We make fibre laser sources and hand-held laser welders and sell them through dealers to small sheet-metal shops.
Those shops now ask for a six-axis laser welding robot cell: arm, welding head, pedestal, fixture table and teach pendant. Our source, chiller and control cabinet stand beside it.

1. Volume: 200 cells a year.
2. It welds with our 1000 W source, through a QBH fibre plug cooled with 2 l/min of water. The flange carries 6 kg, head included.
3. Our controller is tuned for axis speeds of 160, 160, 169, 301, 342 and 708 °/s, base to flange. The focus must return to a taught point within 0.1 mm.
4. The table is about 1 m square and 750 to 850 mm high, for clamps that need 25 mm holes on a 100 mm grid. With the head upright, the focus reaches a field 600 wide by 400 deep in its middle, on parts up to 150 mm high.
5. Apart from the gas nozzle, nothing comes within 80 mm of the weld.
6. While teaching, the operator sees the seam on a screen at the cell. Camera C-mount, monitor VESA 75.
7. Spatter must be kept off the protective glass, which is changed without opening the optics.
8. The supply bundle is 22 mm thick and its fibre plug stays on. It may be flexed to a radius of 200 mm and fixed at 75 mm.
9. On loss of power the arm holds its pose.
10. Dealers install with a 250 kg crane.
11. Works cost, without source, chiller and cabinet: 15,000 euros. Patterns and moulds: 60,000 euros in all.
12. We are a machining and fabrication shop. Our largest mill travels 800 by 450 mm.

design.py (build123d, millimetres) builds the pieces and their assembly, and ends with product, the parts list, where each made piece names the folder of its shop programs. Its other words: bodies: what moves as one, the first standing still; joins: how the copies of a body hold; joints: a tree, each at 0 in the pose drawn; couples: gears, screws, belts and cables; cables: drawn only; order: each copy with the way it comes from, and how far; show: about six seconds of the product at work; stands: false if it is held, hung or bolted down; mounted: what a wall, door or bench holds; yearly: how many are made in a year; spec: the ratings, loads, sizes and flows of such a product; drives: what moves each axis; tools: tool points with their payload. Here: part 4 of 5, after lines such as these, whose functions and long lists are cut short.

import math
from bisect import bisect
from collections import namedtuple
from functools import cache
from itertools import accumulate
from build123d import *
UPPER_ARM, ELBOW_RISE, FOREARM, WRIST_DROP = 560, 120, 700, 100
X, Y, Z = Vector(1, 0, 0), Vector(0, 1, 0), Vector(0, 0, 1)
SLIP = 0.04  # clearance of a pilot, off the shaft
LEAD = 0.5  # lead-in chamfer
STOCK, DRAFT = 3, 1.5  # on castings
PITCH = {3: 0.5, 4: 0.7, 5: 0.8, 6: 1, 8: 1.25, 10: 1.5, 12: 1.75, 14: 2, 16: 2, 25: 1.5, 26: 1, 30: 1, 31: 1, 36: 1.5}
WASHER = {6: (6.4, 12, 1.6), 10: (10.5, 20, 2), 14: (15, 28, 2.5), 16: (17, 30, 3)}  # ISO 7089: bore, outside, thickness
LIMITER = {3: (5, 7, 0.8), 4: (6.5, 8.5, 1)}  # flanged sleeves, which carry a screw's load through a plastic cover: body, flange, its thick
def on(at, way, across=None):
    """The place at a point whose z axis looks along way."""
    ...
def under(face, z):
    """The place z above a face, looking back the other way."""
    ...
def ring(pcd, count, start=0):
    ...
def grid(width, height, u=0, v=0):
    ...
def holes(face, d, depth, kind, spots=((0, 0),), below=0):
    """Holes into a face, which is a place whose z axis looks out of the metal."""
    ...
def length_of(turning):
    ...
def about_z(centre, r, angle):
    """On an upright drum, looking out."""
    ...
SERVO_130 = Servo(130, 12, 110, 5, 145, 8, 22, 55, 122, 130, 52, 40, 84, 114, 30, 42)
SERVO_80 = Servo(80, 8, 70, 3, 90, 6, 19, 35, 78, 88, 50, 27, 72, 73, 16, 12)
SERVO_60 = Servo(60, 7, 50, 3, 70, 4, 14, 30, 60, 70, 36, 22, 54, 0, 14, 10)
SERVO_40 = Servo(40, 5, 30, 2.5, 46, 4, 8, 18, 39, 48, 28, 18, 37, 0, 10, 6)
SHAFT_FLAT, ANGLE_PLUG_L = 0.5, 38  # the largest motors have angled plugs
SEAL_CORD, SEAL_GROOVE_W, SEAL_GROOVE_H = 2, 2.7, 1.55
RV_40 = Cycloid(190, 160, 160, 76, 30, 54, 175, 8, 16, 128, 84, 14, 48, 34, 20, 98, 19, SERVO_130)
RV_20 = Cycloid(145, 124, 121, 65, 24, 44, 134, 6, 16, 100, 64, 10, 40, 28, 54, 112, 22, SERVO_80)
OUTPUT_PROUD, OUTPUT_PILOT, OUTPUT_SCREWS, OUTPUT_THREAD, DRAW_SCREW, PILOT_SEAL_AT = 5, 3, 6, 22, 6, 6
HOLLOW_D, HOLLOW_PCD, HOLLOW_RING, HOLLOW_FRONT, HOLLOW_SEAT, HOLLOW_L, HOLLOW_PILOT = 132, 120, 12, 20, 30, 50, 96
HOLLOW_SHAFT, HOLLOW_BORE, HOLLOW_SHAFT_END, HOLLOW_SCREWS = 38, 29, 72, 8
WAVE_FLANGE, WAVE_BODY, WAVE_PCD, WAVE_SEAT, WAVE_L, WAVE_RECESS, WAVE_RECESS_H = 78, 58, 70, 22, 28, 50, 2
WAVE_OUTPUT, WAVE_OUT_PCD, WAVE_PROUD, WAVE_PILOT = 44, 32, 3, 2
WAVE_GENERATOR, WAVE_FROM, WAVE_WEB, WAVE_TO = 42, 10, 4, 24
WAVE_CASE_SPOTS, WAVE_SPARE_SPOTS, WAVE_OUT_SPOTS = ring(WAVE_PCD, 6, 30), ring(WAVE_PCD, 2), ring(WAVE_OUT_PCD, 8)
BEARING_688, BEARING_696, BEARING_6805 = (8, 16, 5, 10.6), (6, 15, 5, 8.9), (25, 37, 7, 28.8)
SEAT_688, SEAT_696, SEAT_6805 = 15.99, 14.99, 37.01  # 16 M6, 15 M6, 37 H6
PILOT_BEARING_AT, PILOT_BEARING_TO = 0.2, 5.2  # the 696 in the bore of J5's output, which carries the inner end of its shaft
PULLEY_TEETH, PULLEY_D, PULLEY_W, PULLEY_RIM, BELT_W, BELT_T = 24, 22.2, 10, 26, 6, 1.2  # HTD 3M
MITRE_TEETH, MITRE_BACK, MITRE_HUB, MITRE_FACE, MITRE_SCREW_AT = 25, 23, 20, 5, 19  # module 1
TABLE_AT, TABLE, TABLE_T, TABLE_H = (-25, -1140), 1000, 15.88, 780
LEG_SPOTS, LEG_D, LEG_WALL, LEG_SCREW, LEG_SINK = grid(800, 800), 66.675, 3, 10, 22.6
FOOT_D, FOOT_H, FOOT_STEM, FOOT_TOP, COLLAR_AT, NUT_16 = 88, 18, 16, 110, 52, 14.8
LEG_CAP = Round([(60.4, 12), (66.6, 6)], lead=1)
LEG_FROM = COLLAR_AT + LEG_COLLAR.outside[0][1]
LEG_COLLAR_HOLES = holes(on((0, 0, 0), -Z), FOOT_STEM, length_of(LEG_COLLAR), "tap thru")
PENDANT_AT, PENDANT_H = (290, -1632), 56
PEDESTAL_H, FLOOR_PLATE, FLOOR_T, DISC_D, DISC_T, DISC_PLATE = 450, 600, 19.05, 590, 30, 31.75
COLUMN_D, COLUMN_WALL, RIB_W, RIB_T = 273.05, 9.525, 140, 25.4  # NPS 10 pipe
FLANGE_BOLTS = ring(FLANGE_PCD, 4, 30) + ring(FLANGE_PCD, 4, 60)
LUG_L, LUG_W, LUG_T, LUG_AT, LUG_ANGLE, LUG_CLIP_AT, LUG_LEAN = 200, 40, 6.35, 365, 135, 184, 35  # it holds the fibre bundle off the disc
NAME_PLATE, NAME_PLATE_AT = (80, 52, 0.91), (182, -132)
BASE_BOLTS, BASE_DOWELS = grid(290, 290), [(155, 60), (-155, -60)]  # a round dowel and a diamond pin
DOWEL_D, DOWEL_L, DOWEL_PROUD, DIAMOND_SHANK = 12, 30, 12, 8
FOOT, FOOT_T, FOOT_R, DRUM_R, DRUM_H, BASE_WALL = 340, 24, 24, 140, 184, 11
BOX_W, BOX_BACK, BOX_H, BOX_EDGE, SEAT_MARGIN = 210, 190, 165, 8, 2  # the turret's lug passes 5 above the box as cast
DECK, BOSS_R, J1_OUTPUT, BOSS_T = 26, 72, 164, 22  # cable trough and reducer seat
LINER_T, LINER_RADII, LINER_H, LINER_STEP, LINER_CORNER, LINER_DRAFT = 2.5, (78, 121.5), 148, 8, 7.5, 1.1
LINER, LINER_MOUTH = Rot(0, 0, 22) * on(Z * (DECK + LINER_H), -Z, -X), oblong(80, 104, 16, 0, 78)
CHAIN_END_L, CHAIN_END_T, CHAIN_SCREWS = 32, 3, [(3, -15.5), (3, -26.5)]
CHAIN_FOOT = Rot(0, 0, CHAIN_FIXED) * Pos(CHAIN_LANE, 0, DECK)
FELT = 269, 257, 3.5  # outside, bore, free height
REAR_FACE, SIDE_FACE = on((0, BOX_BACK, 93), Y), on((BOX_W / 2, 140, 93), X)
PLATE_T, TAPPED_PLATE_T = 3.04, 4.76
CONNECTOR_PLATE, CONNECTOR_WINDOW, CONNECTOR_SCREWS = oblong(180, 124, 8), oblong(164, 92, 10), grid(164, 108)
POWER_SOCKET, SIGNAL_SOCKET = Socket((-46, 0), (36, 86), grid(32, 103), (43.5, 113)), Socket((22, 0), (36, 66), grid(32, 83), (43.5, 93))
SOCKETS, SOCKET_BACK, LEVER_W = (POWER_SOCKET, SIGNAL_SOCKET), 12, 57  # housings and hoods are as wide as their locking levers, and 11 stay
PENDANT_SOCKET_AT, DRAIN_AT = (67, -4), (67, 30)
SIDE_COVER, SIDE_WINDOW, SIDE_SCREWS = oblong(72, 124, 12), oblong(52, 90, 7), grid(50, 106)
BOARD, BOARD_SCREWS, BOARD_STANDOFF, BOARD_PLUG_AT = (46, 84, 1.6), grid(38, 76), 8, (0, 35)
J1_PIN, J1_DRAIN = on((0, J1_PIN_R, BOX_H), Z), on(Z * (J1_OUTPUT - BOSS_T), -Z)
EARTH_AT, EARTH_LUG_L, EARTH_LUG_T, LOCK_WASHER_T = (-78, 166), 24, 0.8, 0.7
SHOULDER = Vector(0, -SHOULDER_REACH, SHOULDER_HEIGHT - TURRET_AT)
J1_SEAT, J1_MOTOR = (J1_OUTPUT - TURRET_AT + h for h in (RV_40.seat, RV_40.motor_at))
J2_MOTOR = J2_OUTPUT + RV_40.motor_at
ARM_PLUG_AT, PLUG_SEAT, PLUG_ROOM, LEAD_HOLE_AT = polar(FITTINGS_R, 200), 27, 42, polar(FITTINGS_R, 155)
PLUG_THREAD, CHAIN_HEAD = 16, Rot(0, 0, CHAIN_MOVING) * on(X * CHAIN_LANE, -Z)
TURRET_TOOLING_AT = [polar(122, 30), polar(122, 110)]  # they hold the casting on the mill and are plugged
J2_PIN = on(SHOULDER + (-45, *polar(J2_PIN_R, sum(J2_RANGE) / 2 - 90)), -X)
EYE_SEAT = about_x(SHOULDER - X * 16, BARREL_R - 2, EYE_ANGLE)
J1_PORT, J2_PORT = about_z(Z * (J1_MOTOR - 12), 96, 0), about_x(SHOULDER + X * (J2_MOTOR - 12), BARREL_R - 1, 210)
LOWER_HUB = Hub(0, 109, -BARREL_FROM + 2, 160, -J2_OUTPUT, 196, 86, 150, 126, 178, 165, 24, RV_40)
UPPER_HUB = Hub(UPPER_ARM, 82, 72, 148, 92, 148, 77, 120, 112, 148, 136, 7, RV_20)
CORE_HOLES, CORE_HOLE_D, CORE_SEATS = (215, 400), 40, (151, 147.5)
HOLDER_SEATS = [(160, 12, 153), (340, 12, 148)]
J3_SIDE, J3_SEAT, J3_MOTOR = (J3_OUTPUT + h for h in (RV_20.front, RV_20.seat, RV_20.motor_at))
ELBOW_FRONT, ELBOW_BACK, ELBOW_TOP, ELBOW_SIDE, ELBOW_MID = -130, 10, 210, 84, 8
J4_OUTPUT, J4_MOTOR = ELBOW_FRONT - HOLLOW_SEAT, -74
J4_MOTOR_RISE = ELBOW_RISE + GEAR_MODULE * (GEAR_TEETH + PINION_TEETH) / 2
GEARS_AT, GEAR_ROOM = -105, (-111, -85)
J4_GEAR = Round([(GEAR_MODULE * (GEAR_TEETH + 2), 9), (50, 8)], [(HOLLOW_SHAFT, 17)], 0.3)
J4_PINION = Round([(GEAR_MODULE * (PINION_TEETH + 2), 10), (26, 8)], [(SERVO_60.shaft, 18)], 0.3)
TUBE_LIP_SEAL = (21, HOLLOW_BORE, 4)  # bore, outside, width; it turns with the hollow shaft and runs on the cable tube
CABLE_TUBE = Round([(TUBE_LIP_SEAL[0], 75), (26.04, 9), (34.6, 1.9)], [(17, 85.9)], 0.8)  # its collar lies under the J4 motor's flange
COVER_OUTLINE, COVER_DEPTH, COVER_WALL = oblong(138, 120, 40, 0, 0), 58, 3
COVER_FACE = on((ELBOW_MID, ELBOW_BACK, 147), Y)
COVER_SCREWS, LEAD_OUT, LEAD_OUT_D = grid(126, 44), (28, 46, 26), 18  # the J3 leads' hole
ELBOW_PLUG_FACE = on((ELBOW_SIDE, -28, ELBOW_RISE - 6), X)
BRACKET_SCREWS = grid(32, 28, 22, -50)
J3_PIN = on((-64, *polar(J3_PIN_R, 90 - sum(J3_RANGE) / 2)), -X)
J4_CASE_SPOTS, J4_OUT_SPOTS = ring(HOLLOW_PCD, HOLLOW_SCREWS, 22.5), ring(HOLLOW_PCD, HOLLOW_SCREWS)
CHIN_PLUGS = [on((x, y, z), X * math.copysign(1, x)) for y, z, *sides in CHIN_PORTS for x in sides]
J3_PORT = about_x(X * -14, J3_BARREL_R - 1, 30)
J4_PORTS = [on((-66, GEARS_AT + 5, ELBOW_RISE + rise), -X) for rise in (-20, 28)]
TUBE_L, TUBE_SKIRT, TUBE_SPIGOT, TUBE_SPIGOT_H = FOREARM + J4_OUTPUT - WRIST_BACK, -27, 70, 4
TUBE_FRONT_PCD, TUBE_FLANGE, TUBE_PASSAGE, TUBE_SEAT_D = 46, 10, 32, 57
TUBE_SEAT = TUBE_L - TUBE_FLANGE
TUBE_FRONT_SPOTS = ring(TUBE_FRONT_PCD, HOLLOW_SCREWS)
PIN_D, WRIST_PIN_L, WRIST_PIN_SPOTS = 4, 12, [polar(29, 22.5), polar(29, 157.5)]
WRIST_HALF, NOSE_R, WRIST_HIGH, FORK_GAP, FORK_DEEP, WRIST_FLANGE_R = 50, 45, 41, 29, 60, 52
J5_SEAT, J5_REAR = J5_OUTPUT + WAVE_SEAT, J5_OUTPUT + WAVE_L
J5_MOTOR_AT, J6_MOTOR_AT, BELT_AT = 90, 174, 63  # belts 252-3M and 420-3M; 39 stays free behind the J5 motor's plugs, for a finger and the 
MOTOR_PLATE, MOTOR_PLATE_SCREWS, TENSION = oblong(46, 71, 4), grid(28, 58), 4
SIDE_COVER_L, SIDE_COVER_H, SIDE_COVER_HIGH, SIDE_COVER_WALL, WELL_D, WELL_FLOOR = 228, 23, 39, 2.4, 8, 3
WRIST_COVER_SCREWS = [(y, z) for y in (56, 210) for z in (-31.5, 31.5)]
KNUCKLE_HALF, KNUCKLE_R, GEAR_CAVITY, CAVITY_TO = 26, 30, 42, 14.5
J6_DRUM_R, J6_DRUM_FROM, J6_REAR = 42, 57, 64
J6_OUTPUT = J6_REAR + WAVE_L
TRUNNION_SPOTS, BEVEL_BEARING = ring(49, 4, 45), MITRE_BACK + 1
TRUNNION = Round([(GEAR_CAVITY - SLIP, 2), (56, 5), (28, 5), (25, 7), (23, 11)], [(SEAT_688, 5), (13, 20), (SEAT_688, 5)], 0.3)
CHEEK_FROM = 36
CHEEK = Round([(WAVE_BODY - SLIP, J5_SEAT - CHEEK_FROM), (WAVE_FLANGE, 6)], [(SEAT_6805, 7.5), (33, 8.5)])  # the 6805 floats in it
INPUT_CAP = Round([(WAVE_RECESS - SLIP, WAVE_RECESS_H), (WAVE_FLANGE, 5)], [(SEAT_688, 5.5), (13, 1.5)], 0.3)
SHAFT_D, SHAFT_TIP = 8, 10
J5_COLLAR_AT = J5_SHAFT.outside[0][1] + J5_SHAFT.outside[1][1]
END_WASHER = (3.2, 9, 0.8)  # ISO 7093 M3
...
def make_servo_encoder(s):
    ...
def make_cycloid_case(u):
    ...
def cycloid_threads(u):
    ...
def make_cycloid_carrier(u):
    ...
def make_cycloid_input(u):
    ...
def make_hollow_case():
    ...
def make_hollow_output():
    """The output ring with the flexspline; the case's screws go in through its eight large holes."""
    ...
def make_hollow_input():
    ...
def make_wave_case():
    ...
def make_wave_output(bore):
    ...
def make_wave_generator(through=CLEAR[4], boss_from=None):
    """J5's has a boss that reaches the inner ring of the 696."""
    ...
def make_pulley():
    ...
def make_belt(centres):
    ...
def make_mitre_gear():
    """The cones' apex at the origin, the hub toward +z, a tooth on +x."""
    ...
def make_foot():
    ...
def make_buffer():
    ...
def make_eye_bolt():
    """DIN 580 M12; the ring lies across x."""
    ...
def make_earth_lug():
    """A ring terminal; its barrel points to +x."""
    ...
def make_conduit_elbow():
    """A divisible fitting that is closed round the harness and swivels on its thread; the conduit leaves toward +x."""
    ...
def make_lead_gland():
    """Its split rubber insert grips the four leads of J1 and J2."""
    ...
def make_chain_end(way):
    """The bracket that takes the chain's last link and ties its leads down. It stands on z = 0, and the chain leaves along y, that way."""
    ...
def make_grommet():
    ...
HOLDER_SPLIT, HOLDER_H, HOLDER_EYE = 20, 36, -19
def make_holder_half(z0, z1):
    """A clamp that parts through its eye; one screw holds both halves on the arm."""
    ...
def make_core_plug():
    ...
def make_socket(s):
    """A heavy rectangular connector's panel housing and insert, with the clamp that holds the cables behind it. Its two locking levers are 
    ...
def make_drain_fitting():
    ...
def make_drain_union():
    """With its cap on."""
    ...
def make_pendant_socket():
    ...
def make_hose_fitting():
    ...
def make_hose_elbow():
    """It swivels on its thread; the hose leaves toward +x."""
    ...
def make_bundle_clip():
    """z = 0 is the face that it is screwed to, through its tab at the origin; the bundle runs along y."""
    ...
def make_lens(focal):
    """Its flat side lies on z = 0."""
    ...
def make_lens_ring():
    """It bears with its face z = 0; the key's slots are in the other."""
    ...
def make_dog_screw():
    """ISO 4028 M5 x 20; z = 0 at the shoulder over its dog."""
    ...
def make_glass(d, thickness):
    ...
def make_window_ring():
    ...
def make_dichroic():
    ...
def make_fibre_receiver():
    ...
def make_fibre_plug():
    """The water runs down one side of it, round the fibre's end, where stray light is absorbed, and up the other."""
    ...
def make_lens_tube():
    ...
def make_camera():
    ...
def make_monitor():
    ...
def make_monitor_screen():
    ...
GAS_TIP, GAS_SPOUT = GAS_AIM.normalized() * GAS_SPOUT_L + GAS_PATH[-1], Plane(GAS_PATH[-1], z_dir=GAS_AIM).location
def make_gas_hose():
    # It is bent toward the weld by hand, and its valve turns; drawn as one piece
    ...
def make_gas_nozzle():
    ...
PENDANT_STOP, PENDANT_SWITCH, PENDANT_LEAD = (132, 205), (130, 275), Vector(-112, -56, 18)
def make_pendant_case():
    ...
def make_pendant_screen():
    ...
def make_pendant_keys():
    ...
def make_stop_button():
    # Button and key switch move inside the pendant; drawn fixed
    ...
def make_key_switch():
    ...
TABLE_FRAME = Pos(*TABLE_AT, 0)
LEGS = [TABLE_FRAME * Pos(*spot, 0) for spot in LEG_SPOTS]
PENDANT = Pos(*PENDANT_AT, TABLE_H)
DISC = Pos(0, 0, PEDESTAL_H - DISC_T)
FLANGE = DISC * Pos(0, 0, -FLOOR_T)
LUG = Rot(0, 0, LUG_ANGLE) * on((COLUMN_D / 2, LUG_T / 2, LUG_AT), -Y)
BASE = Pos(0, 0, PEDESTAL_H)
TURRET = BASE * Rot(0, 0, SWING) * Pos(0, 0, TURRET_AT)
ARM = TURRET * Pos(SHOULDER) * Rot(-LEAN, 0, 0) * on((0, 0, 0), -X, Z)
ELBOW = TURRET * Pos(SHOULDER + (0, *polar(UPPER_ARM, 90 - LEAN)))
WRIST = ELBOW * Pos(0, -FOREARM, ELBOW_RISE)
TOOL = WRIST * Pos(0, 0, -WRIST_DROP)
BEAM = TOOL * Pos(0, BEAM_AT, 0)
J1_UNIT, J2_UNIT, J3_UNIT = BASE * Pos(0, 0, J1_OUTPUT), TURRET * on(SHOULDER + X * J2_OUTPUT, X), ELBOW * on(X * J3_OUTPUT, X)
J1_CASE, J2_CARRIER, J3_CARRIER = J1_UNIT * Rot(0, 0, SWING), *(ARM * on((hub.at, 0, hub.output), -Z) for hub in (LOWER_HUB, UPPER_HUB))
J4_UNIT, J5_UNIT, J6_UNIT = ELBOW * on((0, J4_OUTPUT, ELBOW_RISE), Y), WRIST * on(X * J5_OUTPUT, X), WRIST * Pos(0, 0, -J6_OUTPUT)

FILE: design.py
MOTOR_PLATES = [WRIST * on((side * WRIST_HALF, at, 0), X * side) for side, at in ((1, J5_MOTOR_AT), (-1, J6_MOTOR_AT))]
MOTORS = {1: (SERVO_130, TURRET * on(Z * J1_MOTOR, -Z, -X)), 2: (SERVO_130, TURRET * on(SHOULDER + X * J2_MOTOR, -X)),
          3: (SERVO_80, ELBOW * on(X * J3_MOTOR, -X, Z)), 4: (SERVO_60, ELBOW * on((0, J4_MOTOR, J4_MOTOR_RISE), -Y, -Z)),
          5: (SERVO_40, MOTOR_PLATES[0] * Rot(0, 0, -90)), 6: (SERVO_40, MOTOR_PLATES[1] * Rot(0, 0, -90))}
MOTOR = {axis: place for axis, (_, place) in MOTORS.items()}
INPUTS = [MOTOR[axis] * on(Z * unit.motor_at, -Z, -X) for axis, unit in ((1, RV_40), (2, RV_40), (3, RV_20))]
GEAR = ELBOW * on((0, GEARS_AT, ELBOW_RISE), Y, Z)
PINION = ELBOW * on((0, GEARS_AT, J4_MOTOR_RISE), Y, Z)
FOREARM_TUBE = ELBOW * on((0, J4_OUTPUT, ELBOW_RISE), -Y)
LEFT, RIGHT = WRIST * on((0, 0, 0), X), WRIST * on((0, 0, 0), -X)  # z out along J5
CROSS_LINE, DOWN_LINE = WRIST * on((0, 0, 0), -X, -Z), WRIST * on((0, 0, 0), -Z)  # z along each bevel shaft
PULLEY_FROM = BELT_AT - PULLEY_W / 2
PULLEYS = [MOTOR[5] * Pos(0, 0, PULLEY_FROM - WRIST_HALF), LEFT * Pos(0, 0, PULLEY_FROM), MOTOR[6] * Pos(0, 0, PULLEY_FROM - WRIST_HALF), CROSS_LINE * Pos(0, 0, PULLEY_FROM)]
SMALL_BEARINGS = [LEFT * Pos(0, 0, J5_REAR - 1.5), CROSS_LINE * Pos(0, 0, BEVEL_BEARING), CROSS_LINE * Pos(0, 0, BEVEL_BEARING + length_of(TRUNNION) - 5),
                  DOWN_LINE * Pos(0, 0, BEVEL_BEARING), DOWN_LINE * Pos(0, 0, J6_REAR - 5)]
WRIST_COVERS = [side * Pos(0, 0, WRIST_HALF) for side in (LEFT, RIGHT)]
HUB_COVERS = [ARM * Pos(hub.at, 0, hub.outer) for hub in (LOWER_HUB, UPPER_HUB)]
HOLDERS = [ARM * Pos(*at) for at in HOLDER_SEATS]
TURRET_PLUG, ELBOW_PLUG = TURRET * Pos(*ARM_PLUG_AT, PLUG_SEAT) * Rot(0, 0, -112), ELBOW * ELBOW_PLUG_FACE * Rot(0, 0, 120)
GROMMET = ELBOW * COVER_FACE * on(LEAD_OUT, Y) * Pos(0, 0, -8.2)
CONNECTORS, SIDE = BASE * REAR_FACE, BASE * SIDE_FACE
SOCKET_PLACES = [CONNECTORS * Pos(*s.at, TAPPED_PLATE_T) for s in SOCKETS]
BULKHEADS = [CONNECTORS * Pos(*spot, 0) for spot in (PENDANT_SOCKET_AT, DRAIN_AT)]
STOP_PINS = [BASE * J1_PIN, TURRET * J2_PIN, ELBOW * J3_PIN]
CHAIN_ENDS = [BASE * CHAIN_FOOT * Pos(0, 0, LINER_T), TURRET * CHAIN_HEAD]
EARTH_LUG = BASE * on((*EARTH_AT, BOX_H - BASE_WALL), -Z)
BOARD_PLACE = SIDE * on(Z * (PLATE_T - BOARD_STANDOFF), -Z)
BLOCK_PLACE = BEAM * Pos(0, 0, HEAD_BOTTOM)
DRAWER = BLOCK_PLACE * Pos(0, 0, -DRAWER_T)
COLLIMATOR_PLACE, RECEIVER = (BEAM * Pos(0, 0, HEAD_TOP - COLLIMATOR_THREAD + z) for z in (0, JACKET_FROM + JACKET_L))
JACKET_PLACE, FIBRE_PLUG = COLLIMATOR_PLACE * Pos(0, 0, JACKET_FROM), RECEIVER * Pos(0, 0, RECEIVER_L - FIBRE_PLUG_NOSE)
# In the water's order; the upper elbow of each pair looks up, the lower down.
WATER_ELBOWS = [place * ports[k] * Rot(0, 0, 90 if k else -90) for place, ports in ((FIBRE_PLUG, FIBRE_PORTS), (JACKET_PLACE, JACKET_PORTS)) for k in (1, 0)]
STAY = TOOL * STAY_FACE
CLIPS = [STAY * Pos(-CLIP_REACH, STAY_CLIP_AT, STAY_T), LUG * Pos(LUG_CLIP_AT, 0, LUG_T) * Rot(0, 0, -LUG_LEAN)]
LENS_RINGS = [COLLIMATOR_PLACE * Pos(0, 0, COLLIMATOR_FLAT - LENS_T + sag(COLLIMATION, BEAM_BORE)), BLOCK_PLACE * Pos(0, 0, LENS_FLAT)]
MIRROR_SEAT = BEAM * Pos(0, 0, SEAT_FROM)
KEEPER, FOLD = BEAM * Pos(0, 0, KEEPER_FROM), TOOL * FOLD_FACE
DOG_SCREWS = [MIRROR_SEAT * about_z(Z * SEAT_SCREW_AT, SEAT_D / 2, 0), KEEPER * about_z(Z * KEEPER_SCREW_AT, KEEPER_D / 2, 0)]
FOLD_BACK = FOLD * Pos(0, 0, MIRROR_T - FOLD_POCKET + FOLD_COVER_T)
CAMERA_FOOT = BEAM * Pos(CAMERA_AT, 0, BRANCH_TOP)
WATER = [TOOL * HEAD_SIDE * Pos(WATER_AT[1], z, 0) for z in WATER_PORTS]
AIR = BLOCK_PLACE * on((-BLOCK[0] / 2, 0, JET_AT), -X)
GAS = TOOL * HEAD_SIDE * Pos(*GAS_AT, 0)
MAST = ELBOW * Pos(MAST_X, MAST_Y, MAST_FROM)
GUIDE = MAST * Pos(0, 0, MAST_L)
MONITOR_PLACE = ELBOW * on((MONITOR_AT[0], BRACKET_FACE, MONITOR_AT[1]), -Y)
MAST_BOLTS = [ELBOW * on((x, BRACKET_FACE, z), -Y) for x, z in MAST_SPOTS] + [GUIDE * on((-GUIDE_GRIP / 2 - WASHER[6][2], 0, -GUIDE_SOCKET / 2), -X)]


def spots_on(face, spots, above=0):
    return [face * Pos(u, v, above) for u, v in spots]


def cap(d, length):
    return Screw("ISO4762", d, length)


def button(d, length):
    return Screw("ISO7380", d, length)


def set_screw(place, shaft, z, length):
    return place * on((0, shaft / 2 - SHAFT_FLAT + length, z), Y)


def motor_screws(axis, count=4):
    s, place = MOTORS[axis]
    return spots_on(under(place * Rot(0, 0, 90), -s.plate), ring(s.pcd, count, 45))


def case_screws(unit, place):
    return spots_on(under(place, unit.front), ring(unit.pcd, unit.count, 180 / unit.count))


def output_screws(unit, place, grip):
    return spots_on(under(place, -grip), ring(unit.out_pcd, OUTPUT_SCREWS))


def hub_screws(hub, place):
    """They stand on washers, which spread their load on the aluminium."""
    return output_screws(hub.unit, place, hub.floor - hub.output + WASHER[hub.unit.out_screw][2])


# Each set of screws: its size, the body that carries it, its places. Those on the reducers are class 12.9.
# Those that ride on the arm are set in medium threadlocker, but for the plastic covers' and the mast guide's, which go in dry; plugs and fittings are set in thread sealant.
SCREWS = {
    "Leg screw": (Screw("ISO10642", LEG_SCREW, 35), "frame", [leg * Pos(0, 0, TABLE_H - 0.1) for leg in LEGS]),
    "Disc bolt": (cap(16, 45), "frame", spots_on(under(FLANGE, -WASHER[16][2]), FLANGE_BOLTS)),
    "Lug clip screw": (button(6, 16), "frame", [under(CLIPS[1], -LUG_T)]),
    "Base bolt": (cap(16, 50), "frame", spots_on(BASE, BASE_BOLTS, FOOT_T + 1)),
    "Connector plate screw": (button(5, 12), "frame", spots_on(CONNECTORS, CONNECTOR_SCREWS, TAPPED_PLATE_T)),
    "Socket screw": (cap(4, 8), "frame", [place for s, socket in zip(SOCKETS, SOCKET_PLACES) for place in spots_on(socket, s.screws, 4)]),
    "Side cover screw": (button(5, 12), "frame", spots_on(SIDE, SIDE_SCREWS, PLATE_T)),
    "Earth screw": (cap(6, 20), "frame", [BASE * Pos(*EARTH_AT, BOX_H)]),
    "Board screw": (cap(3, 6), "frame", spots_on(BOARD_PLACE, BOARD_SCREWS, BOARD[2])),
    "Fixed end screw": (button(4, 16), "frame", spots_on(CHAIN_ENDS[0], CHAIN_SCREWS, CHAIN_END_T)),
    "Moving end screw": (button(4, 10), "turret", spots_on(CHAIN_ENDS[1], [(u, -v) for u, v in CHAIN_SCREWS], CHAIN_END_T)),
    "J1 output screw": (cap(RV_40.out_screw, 40), "frame", output_screws(RV_40, J1_UNIT, BOSS_T)),
    "J1 case screw": (cap(8, 40), "turret", case_screws(RV_40, J1_CASE)),
    "J1 motor screw": (cap(8, 20), "turret", motor_screws(1)),
    "J1 draw screw": (cap(DRAW_SCREW, 35), "J1 rotor", [under(INPUTS[0], RV_40.hub_from)]),
    "J2 case screw": (cap(8, 40), "turret", case_screws(RV_40, J2_UNIT)),
    "J2 motor screw": (cap(8, 20), "turret", motor_screws(2)),
    "J2 draw screw": (cap(DRAW_SCREW, 35), "J2 rotor", [under(INPUTS[1], RV_40.hub_from)]),
    "J2 output screw": (cap(RV_40.out_screw, 40), "upper arm", hub_screws(LOWER_HUB, J2_CARRIER)),
    "Shoulder cover screw": (button(5, 12), "upper arm", spots_on(HUB_COVERS[0], ring(LOWER_HUB.pcd, 4, 45), PLATE_T)),
    "J3 output screw": (cap(RV_20.out_screw, 35), "upper arm", hub_screws(UPPER_HUB, J3_CARRIER)),
    "Arm top cover screw": (button(5, 12), "upper arm", spots_on(HUB_COVERS[1], ring(UPPER_HUB.pcd, 4, 45), PLATE_T)),
    "Hub plug": (Screw("ISO4026", 8, 8), "upper arm", [ARM * Pos(hub.at, 0, hub.floor + STOCK) for hub in (LOWER_HUB, UPPER_HUB)]),
    "Holder screw": (cap(8, 45), "upper arm", [place * Pos(0, 0, HOLDER_H) for place in HOLDERS]),
    "J3 case screw": (cap(6, 30), "elbow", case_screws(RV_20, J3_UNIT)),
    "J3 motor screw": (cap(6, 20), "elbow", motor_screws(3)),
    "J3 draw screw": (cap(DRAW_SCREW, 35), "J3 rotor", [under(INPUTS[2], RV_20.hub_from)]),
    "J4 case screw": (cap(5, 20), "elbow", spots_on(under(J4_UNIT, HOLLOW_FRONT), J4_CASE_SPOTS)),
    "J4 motor screw": (cap(4, 14), "elbow", motor_screws(4)),
    "Elbow cover screw": (cap(4, 12), "elbow", spots_on(ELBOW * COVER_FACE, COVER_SCREWS, COVER_WALL + LIMITER[4][2])),
    "Elbow plug": (Screw("ISO4026", 8, 8), "elbow", [ELBOW * place for place in (*CHIN_PLUGS, J3_PORT, *J4_PORTS)]),
    "Turret plug": (Screw("ISO4026", 8, 8), "turret", [TURRET * place for place in (J1_PORT, J2_PORT)] + spots_on(TURRET, TURRET_TOOLING_AT, PLUG_SEAT)),
    "Pinion set screw": (Screw("ISO4026", 4, 6), "J4 rotor", [set_screw(PINION, SERVO_60.shaft, length_of(J4_PINION) - 4, 6)]),
    "Gear set screw": (Screw("ISO4026", 4, 6), "J4 input", [set_screw(GEAR, HOLLOW_SHAFT, length_of(J4_GEAR) - 4, 6)]),
    "J4 output screw": (cap(5, 20), "forearm", spots_on(FOREARM_TUBE, J4_OUT_SPOTS, TUBE_FLANGE)),

    "Wrist flange screw": (cap(5, 25), "forearm", spots_on(under(FOREARM_TUBE, TUBE_SEAT), TUBE_FRONT_SPOTS)),
    "J5 case screw": (cap(4, 20), "forearm", spots_on(LEFT, WAVE_CASE_SPOTS, J5_REAR + INPUT_CAP.outside[1][1])),
    "Cheek screw": (cap(4, 14), "forearm", spots_on(RIGHT, WAVE_CASE_SPOTS, CHEEK_FROM + length_of(CHEEK))),
    "J5 motor screw": (cap(4, 10), "forearm", spots_on(under(MOTOR_PLATES[0], -SERVO_40.plate), ring(SERVO_40.pcd, 2, -45))),
    "J6 motor screw": (cap(4, 10), "forearm", spots_on(under(MOTOR_PLATES[1], -SERVO_40.plate), ring(SERVO_40.pcd, 2, -45))),
    "J5 plate screw": (cap(4, 12), "forearm", spots_on(MOTOR_PLATES[0], MOTOR_PLATE_SCREWS, TAPPED_PLATE_T)),
    "J6 plate screw": (cap(4, 12), "forearm", spots_on(MOTOR_PLATES[1], MOTOR_PLATE_SCREWS, TAPPED_PLATE_T)),
    "Left cover screw": (cap(3, 10), "forearm", spots_on(WRIST_COVERS[0], WRIST_COVER_SCREWS, WELL_FLOOR + LIMITER[3][2])),
    "Right cover screw": (cap(3, 10), "forearm", spots_on(WRIST_COVERS[1], WRIST_COVER_SCREWS, WELL_FLOOR + LIMITER[3][2])),
    **{f"{name} set screw": (Screw("ISO4026", 3, 6), carrier, [set_screw(place, SHAFT_D, PULLEY_W / 2, 6)])
       for (name, carrier), place in zip((("J5 motor", "J5 rotor"), ("J5 shaft", "J5 input"), ("J6 motor", "J6 rotor"), ("Cross shaft", "cross shaft")), PULLEYS)},
    "Cross mitre screw": (Screw("ISO4026", 4, 6), "cross shaft", [set_screw(CROSS_LINE, SHAFT_D, MITRE_SCREW_AT, 6)]),
    "J6 mitre screw": (Screw("ISO4026", 4, 6), "J6 input", [set_screw(DOWN_LINE, SHAFT_D, MITRE_SCREW_AT, 6)]),
    "J5 generator screw": (cap(3, 10), "J5 input", [under(J5_UNIT, PILOT_BEARING_AT - END_WASHER[2])]),
    "J6 generator screw": (cap(4, 12), "J6 input", [under(J6_UNIT, WAVE_FROM)]),
    "J5 output screw": (cap(4, 12), "wrist", spots_on(under(J5_UNIT, -5), WAVE_OUT_SPOTS)),
    "Wrist plug": (Screw("ISO4026", 6, 6), "wrist", [WRIST * place for place in KNUCKLE_PORTS]),
    "Trunnion screw": (cap(3, 10), "wrist", spots_on(RIGHT, TRUNNION_SPOTS, KNUCKLE_HALF + 5)),
    "J6 case screw": (cap(4, 20), "wrist", spots_on(DOWN_LINE, WAVE_CASE_SPOTS, J6_REAR + 13)),
    "Flange screw": (cap(4, 10), "tool", spots_on(under(TOOL, 4.5), WAVE_OUT_SPOTS)),
    "Bracket screw": (cap(4, 16), "tool", spots_on(under(TOOL, -MOUNT_ROOF), TOOL_SPOTS[1::2])),
    "Head screw": (cap(5, 18), "tool", [TOOL * on((x, HEAD_BACK + MOUNT_WALL, z), Y) for x, z in MOUNT_SCREWS]),
    "Branch screw": (cap(4, 60), "tool", spots_on(TOOL * HEAD_SIDE, BRANCH_SCREWS, -18)),
    "Mirror cover screw": (cap(3, 16), "tool", spots_on(FOLD_BACK, FOLD_SCREWS)),
    "Stay screw": (button(5, 16), "tool", spots_on(under(STAY, 0), [(x, -z) for x, z in STAY_SCREWS])),
    "Stay clip screw": (button(6, 16), "tool", [under(CLIPS[0], -STAY_T)]),
    "Water plug": (Screw("ISO4026", 8, 8), "tool", [TOOL * on((*WATER_AT, HEAD_BOTTOM), -Z)]),
    "Block screw": (cap(4, 55), "tool", spots_on(under(BLOCK_PLACE, -BLOCK_H - KNIFE_T), BLOCK_SCREWS)),
    "Drawer screw": (cap(3, 10), "tool", spots_on(DRAWER * on((BLOCK[0] / 2 + DRAWER_EAR, 0, DRAWER_T / 2), X), DRAWER_SCREWS)),
    "Mast foot screw": (cap(6, 20), "elbow", spots_on(ELBOW, BRACKET_SCREWS, ELBOW_TOP + BRACKET_T)),
    "Mast bolt": (cap(6, 20), "elbow", MAST_BOLTS[:2]),
    "Guide bolt": (cap(6, 16), "elbow", MAST_BOLTS[2:]),
    "Guide cap screw": (cap(3, 16), "elbow", [place for ear in GUIDE_EARS for place in spots_on(GUIDE * ear, GUIDE_SCREWS, GUIDE_EAR_H)]),
    "Monitor screw": (cap(4, 14), "elbow", spots_on(under(MONITOR_PLACE, -BRACKET_T), grid(VESA, VESA)))}


def screws(name):
    size, _, places = SCREWS[name]
    return [place * make_screw(*size) for place in places]


def seal_on(place, way):
    """An O-ring on the floor of its groove."""
    return place * Pos(0, 0, way * (SEAL_GROOVE_H - SEAL_CORD / 2))


def pilot_seal(unit, place):
    return place * Pos(0, 0, unit.seat + PILOT_SEAL_AT)


def washers(name):
    size, _, places = SCREWS[name]
    return [place * Pos(0, 0, -WASHER[size.d][2]) for place in places]


GUIDE_NUTS = [under(place, -2 * GUIDE_EAR_H) for place in SCREWS["Guide cap screw"][2]]

if __name__ == "__main__":
    stator, rotor, brake, encoder = ({s: make(s) for s in (SERVO_130, SERVO_80, SERVO_60)} for make in (make_servo_stator, make_servo_rotor, make_servo_brake, make_servo_encoder))
    stator[SERVO_40], rotor[SERVO_40], brake[SERVO_40], encoder[SERVO_40] = make_servo_stator(SERVO_40), make_servo_rotor(SERVO_40), make_servo_brake(SERVO_40), make_servo_encoder(SERVO_40)
    case_40, carrier_40, input_40 = make_cycloid_case(RV_40), make_cycloid_carrier(RV_40), make_cycloid_input(RV_40)
    wave_case, buffer, lens_ring, bulkhead_nut, guide_nut = make_wave_case(), make_buffer(), make_lens_ring(), make_nut(16, 24, 8), make_nut(3, 5.5, 2.4)
    leg_tube, leg_cap, leg_collar, rib, foot, lock_nut = make_leg_tube(), make_leg_cap(), make_leg_collar(), make_rib(), make_foot(), make_nut(16, 24, NUT_16)
    wrist_cover, motor_plate, spacer, pulley, mitre_gear = make_wrist_cover(), make_motor_plate(), make_spacer(), make_pulley(), make_mitre_gear()
    inner_688, outer_688 = make_inner_ring(BEARING_688), make_outer_ring(BEARING_688)
    output_seal, case_seal, motor_seal = make_o_ring(RV_40.seal), make_pilot_ring(RV_40.pilot), make_o_ring(SERVO_130.seal)
    head_pin, mast_pin, standoff = make_dowel(4, 10), make_dowel(6, 16), sleeve(4.2, 3, 0, BOARD_STANDOFF)
    wrist_pin, cap_pin, wrist_sleeve, elbow_sleeve = make_dowel(PIN_D, WRIST_PIN_L), make_dowel(PIN_D, CAP_PIN_L), make_limiter(3, WELL_FLOOR), make_limiter(4, COVER_WALL)
    base_washer, j2_washer, j3_washer = make_washer(16), make_washer(RV_40.out_screw), make_washer(RV_20.out_screw)
    conduit_elbow, core_plug, water_fitting, water_elbow, dog_screw = make_conduit_elbow(), make_core_plug(), make_hose_fitting(), make_hose_elbow(), make_dog_screw()
    holder, holder_cap, bundle_clip, clip_nut = make_holder_half(0, HOLDER_SPLIT), make_holder_half(HOLDER_SPLIT, HOLDER_H), make_bundle_clip(), make_nut(6, 10, 5.2)
    assembly = Compound(children=[
        make_floor_plate(),  # Floor plate-1
        Pos(0, 0, FLOOR_T) * make_column(),  # Column-1
        *[Rot(0, 0, 90 * k) * on((COLUMN_D / 2, RIB_T / 2, FLOOR_T), -Y) * rib for k in range(4)],  # Rib
        FLANGE * make_column_flange(),  # Column flange-1
        LUG * make_bundle_lug(),  # Bundle lug-1
        DISC * make_top_disc(),  # Top disc-1
        Pos(*NAME_PLATE_AT, FLOOR_T) * make_name_plate(),  # Name plate-1
        BASE * Pos(*BASE_DOWELS[0], DOWEL_PROUD - DOWEL_L) * make_dowel(DOWEL_D, DOWEL_L),  # Base dowel-1
        BASE * on((*BASE_DOWELS[1], DOWEL_PROUD - DOWEL_L), Z, BASE_DOWELS[0]) * make_diamond_pin(),  # Diamond pin-1
        TABLE_FRAME * Pos(0, 0, TABLE_H - TABLE_T) * make_table_top(),  # Table top-1
        *[leg * Pos(0, 0, LEG_FROM) * leg_tube for leg in LEGS],  # Leg tube
        *[leg * Pos(0, 0, TABLE_H - TABLE_T - length_of(LEG_CAP)) * leg_cap for leg in LEGS],  # Leg cap
        *[leg * Pos(0, 0, COLLAR_AT) * leg_collar for leg in LEGS],  # Leg collar
        *[leg * foot for leg in LEGS],  # Levelling foot
        *[leg * Pos(0, 0, COLLAR_AT - NUT_16) * lock_nut for leg in LEGS],  # Foot nut
        PENDANT * make_pendant_case(),  # Pendant case-1
        PENDANT * Pos(0, 0, PENDANT_H - 4) * make_pendant_screen(),  # Pendant screen-1
        PENDANT * Pos(0, 0, PENDANT_H - 1.5) * make_pendant_keys(),  # Pendant keys-1
        PENDANT * Pos(*PENDANT_STOP, PENDANT_H) * make_stop_button(),  # Stop button-1
        PENDANT * Pos(*PENDANT_SWITCH, PENDANT_H) * make_key_switch(),  # Key switch-1
        BASE * make_base(),  # Base-1
        BASE * LINER * make_trough_liner(),  # Trough liner-1
        CHAIN_ENDS[0] * make_chain_end(1),  # Fixed chain end-1
        CHAIN_ENDS[1] * make_chain_end(-1),  # Moving chain end-1
        BASE * Pos(0, 0, DRUM_H) * sleeve(*FELT[:2], 0, FELT[2]),  # Felt ring-1
        *[place * base_washer for place in washers("Base bolt") + washers("Disc bolt")],  # Base washer
        STOP_PINS[0] * buffer,  # J1 buffer-1
        STOP_PINS[1] * buffer,  # J2 buffer-1
        STOP_PINS[2] * buffer,  # J3 buffer-1
        BASE * J1_DRAIN * make_drain_fitting(),  # Drain fitting-1
        EARTH_LUG * make_earth_lug(),  # Earth terminal-1
        EARTH_LUG * Pos(0, 0, EARTH_LUG_T) * sleeve(11, 6.4, 0, LOCK_WASHER_T),  # Earth lock washer-1
        EARTH_LUG * Pos(0, 0, EARTH_LUG_T + LOCK_WASHER_T) * make_nut(6, 10, 5.2),  # Earth nut-1
        CONNECTORS * make_connector_plate(),  # Connector plate-1
        SOCKET_PLACES[0] * make_socket(POWER_SOCKET),  # Power socket-1
        SOCKET_PLACES[1] * make_socket(SIGNAL_SOCKET),  # Signal socket-1
        BULKHEADS[0] * Pos(0, 0, TAPPED_PLATE_T) * make_pendant_socket(),  # Pendant socket-1
        BULKHEADS[1] * Pos(0, 0, TAPPED_PLATE_T) * make_drain_union(),  # Drain union-1
        *[under(place, 0) * bulkhead_nut for place in BULKHEADS],  # Socket nut
        SIDE * make_side_cover(),  # Side cover-1
        *[place * standoff for place in spots_on(under(SIDE, PLATE_T), BOARD_SCREWS)],  # Standoff
        BOARD_PLACE * make_battery_board(),  # Battery board-1
        TURRET * make_turret(),  # Turret-1
        TURRET * EYE_SEAT * make_eye_bolt(),  # Lifting eye-1
        *[place * case_40 for place in (J1_CASE, J2_UNIT)],  # RV-40 case
        *[place * carrier_40 for place in (J1_UNIT, J2_CARRIER)],  # RV-40 carrier
        *[place * input_40 for place in INPUTS[:2]],  # RV-40 input gear
        *[seal_on(place, 1) * output_seal for place in (J1_UNIT, J2_CARRIER)],  # Output O-ring
        *[pilot_seal(RV_40, place) * case_seal for place in (J1_CASE, J2_UNIT)],  # Case O-ring
        *[seal_on(MOTOR[axis], -1) * motor_seal for axis in (1, 2)],  # Motor O-ring
        *[MOTOR[axis] * stator[SERVO_130] for axis in (1, 2)],  # Servo 130 stator
        *[MOTOR[axis] * rotor[SERVO_130] for axis in (1, 2)],  # Servo 130 rotor
        *[MOTOR[axis] * brake[SERVO_130] for axis in (1, 2)],  # Servo 130 brake
        *[MOTOR[axis] * encoder[SERVO_130] for axis in (1, 2)],  # Servo 130 encoder
        *[place * conduit_elbow for place in (TURRET_PLUG, ELBOW_PLUG)],  # Conduit elbow
        TURRET * Pos(*LEAD_HOLE_AT, PLUG_SEAT) * make_lead_gland(),  # Lead gland-1
        ARM * make_upper_arm(),  # Upper arm-1
        *[place * j2_washer for place in washers("J2 output screw")],  # J2 washer
        *[place * j3_washer for place in washers("J3 output screw")],  # J3 washer
        HUB_COVERS[0] * make_shoulder_cover(),  # Shoulder cover-1
        HUB_COVERS[1] * make_arm_top_cover(),  # Arm top cover-1
        *[place * holder for place in HOLDERS],  # Conduit holder
        *[place * holder_cap for place in HOLDERS],  # Holder cap
        *[ARM * Pos(x, 0, z - 7) * core_plug for x, z in zip(CORE_HOLES, CORE_SEATS)],  # Core plug
        ELBOW * make_elbow_housing(),  # Elbow housing-1
        J3_UNIT * make_cycloid_case(RV_20),  # RV-20 case-1
        J3_CARRIER * make_cycloid_carrier(RV_20),  # RV-20 carrier-1
        INPUTS[2] * make_cycloid_input(RV_20),  # RV-20 input gear-1
        seal_on(J3_CARRIER, 1) * make_o_ring(RV_20.seal),  # J3 output O-ring-1
        pilot_seal(RV_20, J3_UNIT) * make_pilot_ring(RV_20.pilot),  # J3 case O-ring-1
        seal_on(MOTOR[3], -1) * make_o_ring(SERVO_80.seal),  # J3 motor O-ring-1
        MOTOR[3] * stator[SERVO_80],  # Servo 80 stator-1
        MOTOR[3] * rotor[SERVO_80],  # Servo 80 rotor-1
        MOTOR[3] * brake[SERVO_80],  # Servo 80 brake-1
        MOTOR[3] * encoder[SERVO_80],  # Servo 80 encoder-1
        MOTOR[4] * stator[SERVO_60],  # Servo 60 stator-1
        MOTOR[4] * rotor[SERVO_60],  # Servo 60 rotor-1
        MOTOR[4] * brake[SERVO_60],  # Servo 60 brake-1
        MOTOR[4] * encoder[SERVO_60],  # Servo 60 encoder-1
        PINION * make_j4_pinion(),  # J4 pinion-1
        GEAR * make_j4_gear(),  # J4 gear-1
        J4_UNIT * make_hollow_case(),  # J4 circular spline-1
        J4_UNIT * make_hollow_output(),  # J4 flexspline-1
        J4_UNIT * Rot(0, 0, -90) * make_hollow_input(),  # J4 wave generator-1
        J4_UNIT * Pos(0, 0, HOLLOW_SEAT + PILOT_SEAL_AT) * make_pilot_ring(HOLLOW_PILOT),  # J4 case O-ring-1
        J4_UNIT * Pos(0, 0, HOLLOW_SHAFT_END - LEAD - TUBE_LIP_SEAL[2]) * make_lip_seal(),  # J4 lip seal-1
        ELBOW * on((0, J4_MOTOR - 0.1 - length_of(CABLE_TUBE), ELBOW_RISE), Y) * make_cable_tube(),  # Cable tube-1
        ELBOW * COVER_FACE * make_elbow_cover(),  # Elbow cover-1
        *[place * elbow_sleeve for place in spots_on(ELBOW * COVER_FACE, COVER_SCREWS)],  # Elbow cover sleeve
        GROMMET * make_grommet(),  # Grommet-1
        FOREARM_TUBE * make_forearm_tube(),  # Forearm tube-1
        WRIST * make_wrist_housing(),  # Wrist housing-1
        *[place * wrist_pin for place in spots_on(FOREARM_TUBE, WRIST_PIN_SPOTS, TUBE_L + TUBE_SPIGOT_H - WRIST_PIN_L / 2)],  # Wrist pin
        *[place * wrist_cover for place in WRIST_COVERS],  # Wrist cover
        *[place * wrist_sleeve for cover in WRIST_COVERS for place in spots_on(cover, WRIST_COVER_SCREWS)],  # Wrist cover sleeve
        *[place * motor_plate for place in MOTOR_PLATES],  # Motor plate
        *[MOTOR[axis] * stator[SERVO_40] for axis in (5, 6)],  # Servo 40 stator
        *[MOTOR[axis] * rotor[SERVO_40] for axis in (5, 6)],  # Servo 40 rotor
        *[MOTOR[axis] * brake[SERVO_40] for axis in (5, 6)],  # Servo 40 brake
        *[MOTOR[axis] * encoder[SERVO_40] for axis in (5, 6)],  # Servo 40 encoder
        *[place * pulley for place in PULLEYS],  # Pulley
        LEFT * Pos(0, 0, BELT_AT) * make_belt(J5_MOTOR_AT),  # J5 belt-1
        RIGHT * Pos(0, 0, BELT_AT) * make_belt(J6_MOTOR_AT),  # J6 belt-1
        J5_UNIT * wave_case,  # J5 circular spline-1
        J5_UNIT * make_wave_output([(SEAT_696, PILOT_BEARING_TO), (12, 4.4)]),  # J5 flexspline-1
        J5_UNIT * make_wave_generator(BEARING_696[0] + SLIP / 2, PILOT_BEARING_TO),  # J5 wave generator-1
        J5_UNIT * Pos(0, 0, WAVE_TO - J5_COLLAR_AT) * make_j5_shaft(),  # J5 shaft-1
        J5_UNIT * Pos(0, 0, PILOT_BEARING_AT) * make_inner_ring(BEARING_696),  # 696 inner ring-1
        J5_UNIT * Pos(0, 0, PILOT_BEARING_AT) * make_outer_ring(BEARING_696),  # 696 outer ring-1
        under(J5_UNIT, PILOT_BEARING_AT) * sleeve(END_WASHER[1], END_WASHER[0], 0, END_WASHER[2]),  # End washer-1
        LEFT * Pos(0, 0, J5_REAR - WAVE_RECESS_H) * make_input_cap(),  # Input cap-1
        *[place * inner_688 for place in SMALL_BEARINGS],  # 688 inner ring
        *[place * outer_688 for place in SMALL_BEARINGS],  # 688 outer ring
        RIGHT * Pos(0, 0, CHEEK_FROM) * make_wrist_cheek(),  # Wrist cheek-1
        RIGHT * Pos(0, 0, CHEEK_FROM) * make_inner_ring(BEARING_6805),  # 6805 inner ring-1
        RIGHT * Pos(0, 0, CHEEK_FROM) * make_outer_ring(BEARING_6805),  # 6805 outer ring-1
        WRIST * make_wrist_body(),  # Wrist body-1
        RIGHT * Pos(0, 0, BEVEL_BEARING) * make_trunnion(),  # Trunnion-1
        CROSS_LINE * Pos(0, 0, SHAFT_TIP) * make_cross_shaft(),  # Cross shaft-1
        DOWN_LINE * Pos(0, 0, SHAFT_TIP) * make_j6_shaft(),  # J6 shaft-1
        *[place * mitre_gear for place in (CROSS_LINE, DOWN_LINE)],  # Mitre gear
        *[place * spacer for place in (CROSS_LINE * Pos(0, 0, BEVEL_BEARING + length_of(TRUNNION)), DOWN_LINE * Pos(0, 0, J6_REAR))],  # Spacer
        DOWN_LINE * Pos(0, 0, BEVEL_BEARING) * make_cartridge(),  # Bevel cartridge-1
        DOWN_LINE * Pos(0, 0, BEVEL_BEARING + BEARING_688[2]) * make_bearing_sleeve(),  # Bearing sleeve-1
        J6_UNIT * wave_case,  # J6 circular spline-1
        J6_UNIT * make_wave_output([(10, 9.6)]),  # J6 flexspline-1
        J6_UNIT * Rot(0, 0, 180) * make_wave_generator(),  # J6 wave generator-1
        DOWN_LINE * Pos(0, 0, J6_CAP_FROM) * make_j6_cap(),  # J6 cap-1
        *[place * cap_pin for place in spots_on(DOWN_LINE, WAVE_SPARE_SPOTS, J6_DRUM_FROM)],  # Cap pin
        DOWN_LINE * Pos(0, 0, J6_OUTPUT - WAVE_PILOT) * make_tool_flange(),  # Tool flange-1
        under(TOOL, 5.5) * Pos(*TOOL_PIN[0], 0) * make_dowel(4, 10),  # Tool pin-1
        TOOL * make_head_bracket(),  # Head bracket-1
        TOOL * make_head_body(),  # Head body-1
        *[TOOL * on((x, HEAD_BACK - 5, z), Y) * head_pin for x, z in MOUNT_PINS],  # Head pin
        COLLIMATOR_PLACE * make_collimator_tube(),  # Collimator tube-1
        under(COLLIMATOR_PLACE, COLLIMATOR_FLAT) * make_lens(COLLIMATION),  # Collimating lens-1
        RECEIVER * make_fibre_receiver(),  # Fibre receiver-1
        FIBRE_PLUG * make_fibre_plug(),  # Fibre plug-1
        JACKET_PLACE * make_water_jacket(),  # Water jacket-1
        COLLIMATOR_PLACE * Pos(0, 0, JACKET_RINGS_AT[0]) * make_pilot_ring(JACKET_BORES[0]),  # Lower jacket O-ring-1
        COLLIMATOR_PLACE * Pos(0, 0, JACKET_RINGS_AT[1]) * make_pilot_ring(JACKET_BORES[1]),  # Upper jacket O-ring-1
        *[place * water_elbow for place in WATER_ELBOWS],  # Hose elbow

        STAY * make_fibre_stay(),  # Fibre stay-1
        *[place * bundle_clip for place in CLIPS],  # Bundle clip
        *[place * Pos(0, 0, CLIP_TAB) * clip_nut for place in CLIPS],  # Clip nut
        MIRROR_SEAT * make_mirror_seat(),  # Mirror seat-1
        MIRROR_SEAT * Pos(0, 0, MITRE_AT) * make_dichroic(),  # Dichroic mirror-1
        KEEPER * make_mirror_keeper(),  # Mirror keeper-1
        *[place * dog_screw for place in DOG_SCREWS],  # Mirror set screw
        BLOCK_PLACE * Pos(0, 0, LENS_FLAT) * make_lens(FOCUS),  # Focusing lens-1
        *[place * lens_ring for place in LENS_RINGS],  # Lens ring
        BLOCK_PLACE * make_window_block(),  # Window block-1
        DRAWER * make_window_drawer(),  # Window drawer-1
        DRAWER * Pos(0, 0, DRAWER_T - DRAWER_PLAY - WINDOW_SEAT) * make_glass(WINDOW_D, WINDOW_T),  # Protective window-1
        DRAWER * Pos(0, 0, DRAWER_T - DRAWER_PLAY - WINDOW_SEAT + WINDOW_T) * make_window_ring(),  # Window ring-1
        BLOCK_PLACE * Pos(0, 0, -BLOCK_H - KNIFE_T) * make_splash_plate(),  # Splash plate-1
        TOOL * make_camera_branch(),  # Camera branch-1
        FOLD * make_glass(FOLD_D, MIRROR_T),  # Fold mirror-1
        FOLD * Pos(0, 0, -FOLD_GAP / 2) * make_o_ring(FOLD_RING + FOLD_CORD, FOLD_CORD),  # Mirror O-ring-1
        under(FOLD_BACK, 0) * make_mirror_cover(),  # Mirror cover-1
        CAMERA_FOOT * Pos(0, 0, -8) * make_lens_tube(),  # Lens tube-1
        CAMERA_FOOT * Pos(0, 0, LENS_TUBE_L) * make_camera(),  # Camera-1
        *[place * water_fitting for place in (*WATER, AIR)],  # Hose fitting
        GAS * make_gas_hose(),  # Gas hose-1
        GAS * GAS_SPOUT * make_gas_nozzle(),  # Gas nozzle-1
        ELBOW * make_mast_bracket(),  # Mast bracket-1
        MAST * make_mast(),  # Mast-1
        *[ELBOW * on((x, BRACKET_FACE, z), Y) * mast_pin for x, z in MAST_PIN_SPOTS],  # Mast pin
        GUIDE * make_mast_guide(),  # Mast guide-1
        GUIDE * make_guide_cap(),  # Guide cap-1
        *[place * guide_nut for place in GUIDE_NUTS],  # Guide nut
        washers("Guide bolt")[0] * make_washer(6),  # Guide washer-1
        MONITOR_PLACE * make_monitor(),  # Monitor-1
        MONITOR_PLACE * Pos(0, 0, MONITOR[2] - 2) * make_monitor_screen(),  # Monitor screen-1
        *screws("Leg screw"),  # Leg screw
        *screws("Disc bolt"),  # Disc bolt
        *screws("Lug clip screw"),  # Lug clip screw
        *screws("Base bolt"),  # Base bolt
        *screws("Connector plate screw"),  # Connector plate screw
        *screws("Socket screw"),  # Socket screw
        *screws("Side cover screw"),  # Side cover screw
        *screws("Earth screw"),  # Earth screw
        *screws("Board screw"),  # Board screw
        *screws("Fixed end screw"),  # Fixed end screw
        *screws("Moving end screw"),  # Moving end screw
        *screws("J1 output screw"),  # J1 output screw
        *screws("J1 case screw"),  # J1 case screw
        *screws("J1 motor screw"),  # J1 motor screw
        *screws("J1 draw screw"),  # J1 draw screw
        *screws("J2 case screw"),  # J2 case screw
        *screws("J2 motor screw"),  # J2 motor screw
        *screws("J2 draw screw"),  # J2 draw screw
        *screws("J2 output screw"),  # J2 output screw
        *screws("Shoulder cover screw"),  # Shoulder cover screw
        *screws("J3 output screw"),  # J3 output screw
        *screws("Arm top cover screw"),  # Arm top cover screw
        *screws("Hub plug"),  # Hub plug
        *screws("Holder screw"),  # Holder screw
        *screws("J3 case screw"),  # J3 case screw
        *screws("J3 motor screw"),  # J3 motor screw
        *screws("J3 draw screw"),  # J3 draw screw
        *screws("J4 case screw"),  # J4 case screw
        *screws("J4 motor screw"),  # J4 motor screw
        *screws("Elbow cover screw"),  # Elbow cover screw
        *screws("Elbow plug"),  # Elbow plug
        *screws("Turret plug"),  # Turret plug
        *screws("Pinion set screw"),  # Pinion set screw
        *screws("Gear set screw"),  # Gear set screw
        *screws("J4 output screw"),  # J4 output screw
        *screws("Wrist flange screw"),  # Wrist flange screw
        *screws("J5 case screw"),  # J5 case screw
        *screws("Cheek screw"),  # Cheek screw
        *screws("J5 motor screw"),  # J5 motor screw
        *screws("J6 motor screw"),  # J6 motor screw
        *screws("J5 plate screw"),  # J5 plate screw
        *screws("J6 plate screw"),  # J6 plate screw
        *screws("Left cover screw"),  # Left cover screw
        *screws("Right cover screw"),  # Right cover screw
        *screws("J5 motor set screw"),  # J5 motor set screw
        *screws("J5 shaft set screw"),  # J5 shaft set screw
        *screws("J6 motor set screw"),  # J6 motor set screw
        *screws("Cross shaft set screw"),  # Cross shaft set screw
        *screws("Cross mitre screw"),  # Cross mitre screw
        *screws("J6 mitre screw"),  # J6 mitre screw
        *screws("J5 generator screw"),  # J5 generator screw
        *screws("J6 generator screw"),  # J6 generator screw
        *screws("J5 output screw"),  # J5 output screw
        *screws("Wrist plug"),  # Wrist plug
        *screws("Trunnion screw"),  # Trunnion screw
        *screws("J6 case screw"),  # J6 case screw
        *screws("Flange screw"),  # Flange screw
        *screws("Bracket screw"),  # Bracket screw
        *screws("Head screw"),  # Head screw
        *screws("Branch screw"),  # Branch screw
        *screws("Mirror cover screw"),  # Mirror cover screw
        *screws("Stay screw"),  # Stay screw
        *screws("Stay clip screw"),  # Stay clip screw
        *screws("Water plug"),  # Water plug
        *screws("Block screw"),  # Block screw
        *screws("Drawer screw"),  # Drawer screw
        *screws("Mast foot screw"),  # Mast foot screw
        *screws("Mast bolt"),  # Mast bolt
        *screws("Guide bolt"),  # Guide bolt
        *screws("Guide cap screw"),  # Guide cap screw
        *screws("Monitor screw"),  # Monitor screw
    ])


# ---------------------------------------------------------------- The product
ORANGE, ORANGE_PLASTIC, RED_ORANGE, BLACK = "#ee7f2d paint", "#ee7f2d plastic", "#e8540f paint", "black paint"
STEEL, ALUMINIUM, CAST_ALUMINIUM = "mild steel S235", "aluminium 6061-T6", "aluminium A356"  # the castings are solution treated and aged to T6 before they are machined
MADE = {
    "Floor plate": (STEEL, RED_ORANGE), "Column": (STEEL, RED_ORANGE), "Rib": (STEEL, RED_ORANGE), "Top disc": (STEEL, RED_ORANGE), "Name plate": ("aluminium 5052-H32", BLACK),
    "Column flange": (STEEL, RED_ORANGE), "Bundle lug": (STEEL, RED_ORANGE), "Trough liner": ("HDPE", "black plastic"),
    "Table top": (STEEL, "steel"), "Leg tube": (STEEL, "#e06c08 paint"), "Leg cap": (STEEL, "#e06c08 paint"), "Leg collar": (STEEL, "#e06c08 paint"),
    "Base": ("cast iron", BLACK), "Connector plate": (STEEL, BLACK), "Side cover": (STEEL, "#6b625e paint"), "Battery board": ("FR4", "green plastic"),
    "Turret": ("ductile iron", ORANGE), "Upper arm": (CAST_ALUMINIUM, ORANGE), "Shoulder cover": ("aluminium 5052-H32", ORANGE), "Arm top cover": ("aluminium 5052-H32", ORANGE),
    "Elbow housing": (CAST_ALUMINIUM, ORANGE), "Elbow cover": ("ABS", ORANGE_PLASTIC), "J4 pinion": ("alloy steel 42CrMo4", "steel"), "J4 gear": ("alloy steel 42CrMo4", "steel"),
    "Cable tube": ("steel C45", "steel"), "Forearm tube": (CAST_ALUMINIUM, ORANGE), "Wrist housing": (CAST_ALUMINIUM, ORANGE), "Wrist cover": ("ABS", ORANGE_PLASTIC),
    "Motor plate": (STEEL, "zinc steel"), "J5 shaft": ("steel C45", "steel"), "Cross shaft": ("steel C45", "steel"), "J6 shaft": ("steel C45", "steel"), "Spacer": ("steel C45", "steel"),
    "Bearing sleeve": ("steel C45", "steel"), "Input cap": (ALUMINIUM, "aluminium"), "Wrist cheek": (ALUMINIUM, "aluminium"), "Trunnion": ("steel C45", "steel"), "Bevel cartridge": ("steel C45", "steel"),
    "Wrist body": (ALUMINIUM, ORANGE), "J6 cap": (ALUMINIUM, ORANGE), "Tool flange": ("steel C45", "steel"),
    "Head bracket": (ALUMINIUM, "aluminium"), "Head body": (ALUMINIUM, "aluminium"), "Collimator tube": (ALUMINIUM, "aluminium"), "Mirror seat": (ALUMINIUM, "aluminium"),
    "Window block": (ALUMINIUM, "aluminium"), "Window drawer": (ALUMINIUM, "aluminium"), "Splash plate": (ALUMINIUM, "aluminium"), "Camera branch": (ALUMINIUM, "aluminium"),
    "Water jacket": (ALUMINIUM, "aluminium"), "Mirror keeper": (ALUMINIUM, "aluminium"), "Mirror cover": (ALUMINIUM, "aluminium"), "Fibre stay": (ALUMINIUM, "aluminium"),
    "Mast bracket": ("aluminium 5052-H32", RED_ORANGE), "Mast": (ALUMINIUM, "white paint"), "Mast guide": ("PA12", "white plastic"), "Guide cap": ("PA12", "white plastic")}


def point(place, at=(0, 0, 0)):
    return [round(v, 3) for v in Plane(place).from_local_coords(Vector(at))]


def way(place, along=Z):
    return [round(v, 6) for v in Plane(place).from_local_coords(Vector(along)) - place.position]


def tapped(hole_list):
    return [{"male": False, "d": h.d, "pitch": PITCH[h.d], "from": list(h.at), "to": list(h.at + h.way * h.depth)} for h in hole_list if h.kind.startswith("tap")]


def thread(d, z0, z1, pitch=None, male=True):
    return [{"male": male, "d": d, "pitch": pitch or PITCH[d], "from": [0, 0, z0], "to": [0, 0, z1]}]


def bought(name, finish, grams, material="steel", threads=()):
    return {"bought": name, "finish": finish, "grams": grams, "material": material, **({"threads": threads} if threads else {})}


def servo(size, s, rating, grams, end=BLACK):
    name = f"AC servo motor {rating}, {size} flange, shaft {s.shaft} x {s.shaft_l}{' with lip seal' * (s is not SERVO_40)}, 24 V brake, 17-bit absolute encoder"
    shaft_end = tapped(holes(on(Z * s.shaft_l, Z), DRAW_SCREW, 16, "tap")) if s.seal else ()
    return {f"Servo {size} stator": bought(name, BLACK, round(0.58 * grams)), f"Servo {size} rotor": bought(name, "steel", round(0.22 * grams), threads=shaft_end),
            f"Servo {size} brake": bought(name, end, round(0.16 * grams)), f"Servo {size} encoder": bought(name, end, round(0.04 * grams), "aluminium")}


def cycloid(size, u, grams):
    name = f"two-stage cycloidal reducer RV-{size}E-121 with input gear, main bearings and lip seal"
    return {f"RV-{size} case": bought(name, "steel", round(0.45 * grams)), f"RV-{size} carrier": bought(name, "steel", round(0.51 * grams), threads=tapped(cycloid_threads(u))),
            f"RV-{size} input gear": bought(name, "steel", round(0.04 * grams))}


def strain_wave(axis, kind, grams, threads):
    name = f"strain wave reducer {kind}, with crossed roller bearing and lip seal"
    return {f"J{axis} circular spline": bought(name, "steel", grams[0]), f"J{axis} flexspline": bought(name, "steel", grams[1], threads=tapped(threads)),
            f"J{axis} wave generator": bought(name, "steel", grams[2])}


PENDANT_NAME, MONITOR_NAME = "teach pendant 24 V with touch screen, stop button, key switch and enabling switch", "8 inch video monitor 12 V 6 W"
QBH_NAME = "water-cooled QBH fibre coupling, 2 l/min"
GAS_NAME = "jointed nozzle hose 1/4 inch with valve, M8 foot and copper nozzle tube 6 x 1"
PIECES = {name: {"folder": name.lower().replace(" ", "_"), "material": material, "finish": finish} for name, (material, finish) in MADE.items()}
PIECES["Head body"]["threads"], PIECES["Leg collar"]["threads"] = tapped(HEAD_HOLES), tapped(LEG_COLLAR_HOLES)
PIECES["Collimator tube"]["threads"] = thread(36, 0, COLLIMATOR.outside[0][1]) + tapped(COLLIMATOR_HOLES)
PIECES |= {name: {"bought": f"{size.norm} M{size.d}x{size.length}", "finish": "blackened steel"} for name, (size, _, _) in SCREWS.items()}
PIECES["Water plug"] |= {"material": "stainless A2", "finish": "steel"}
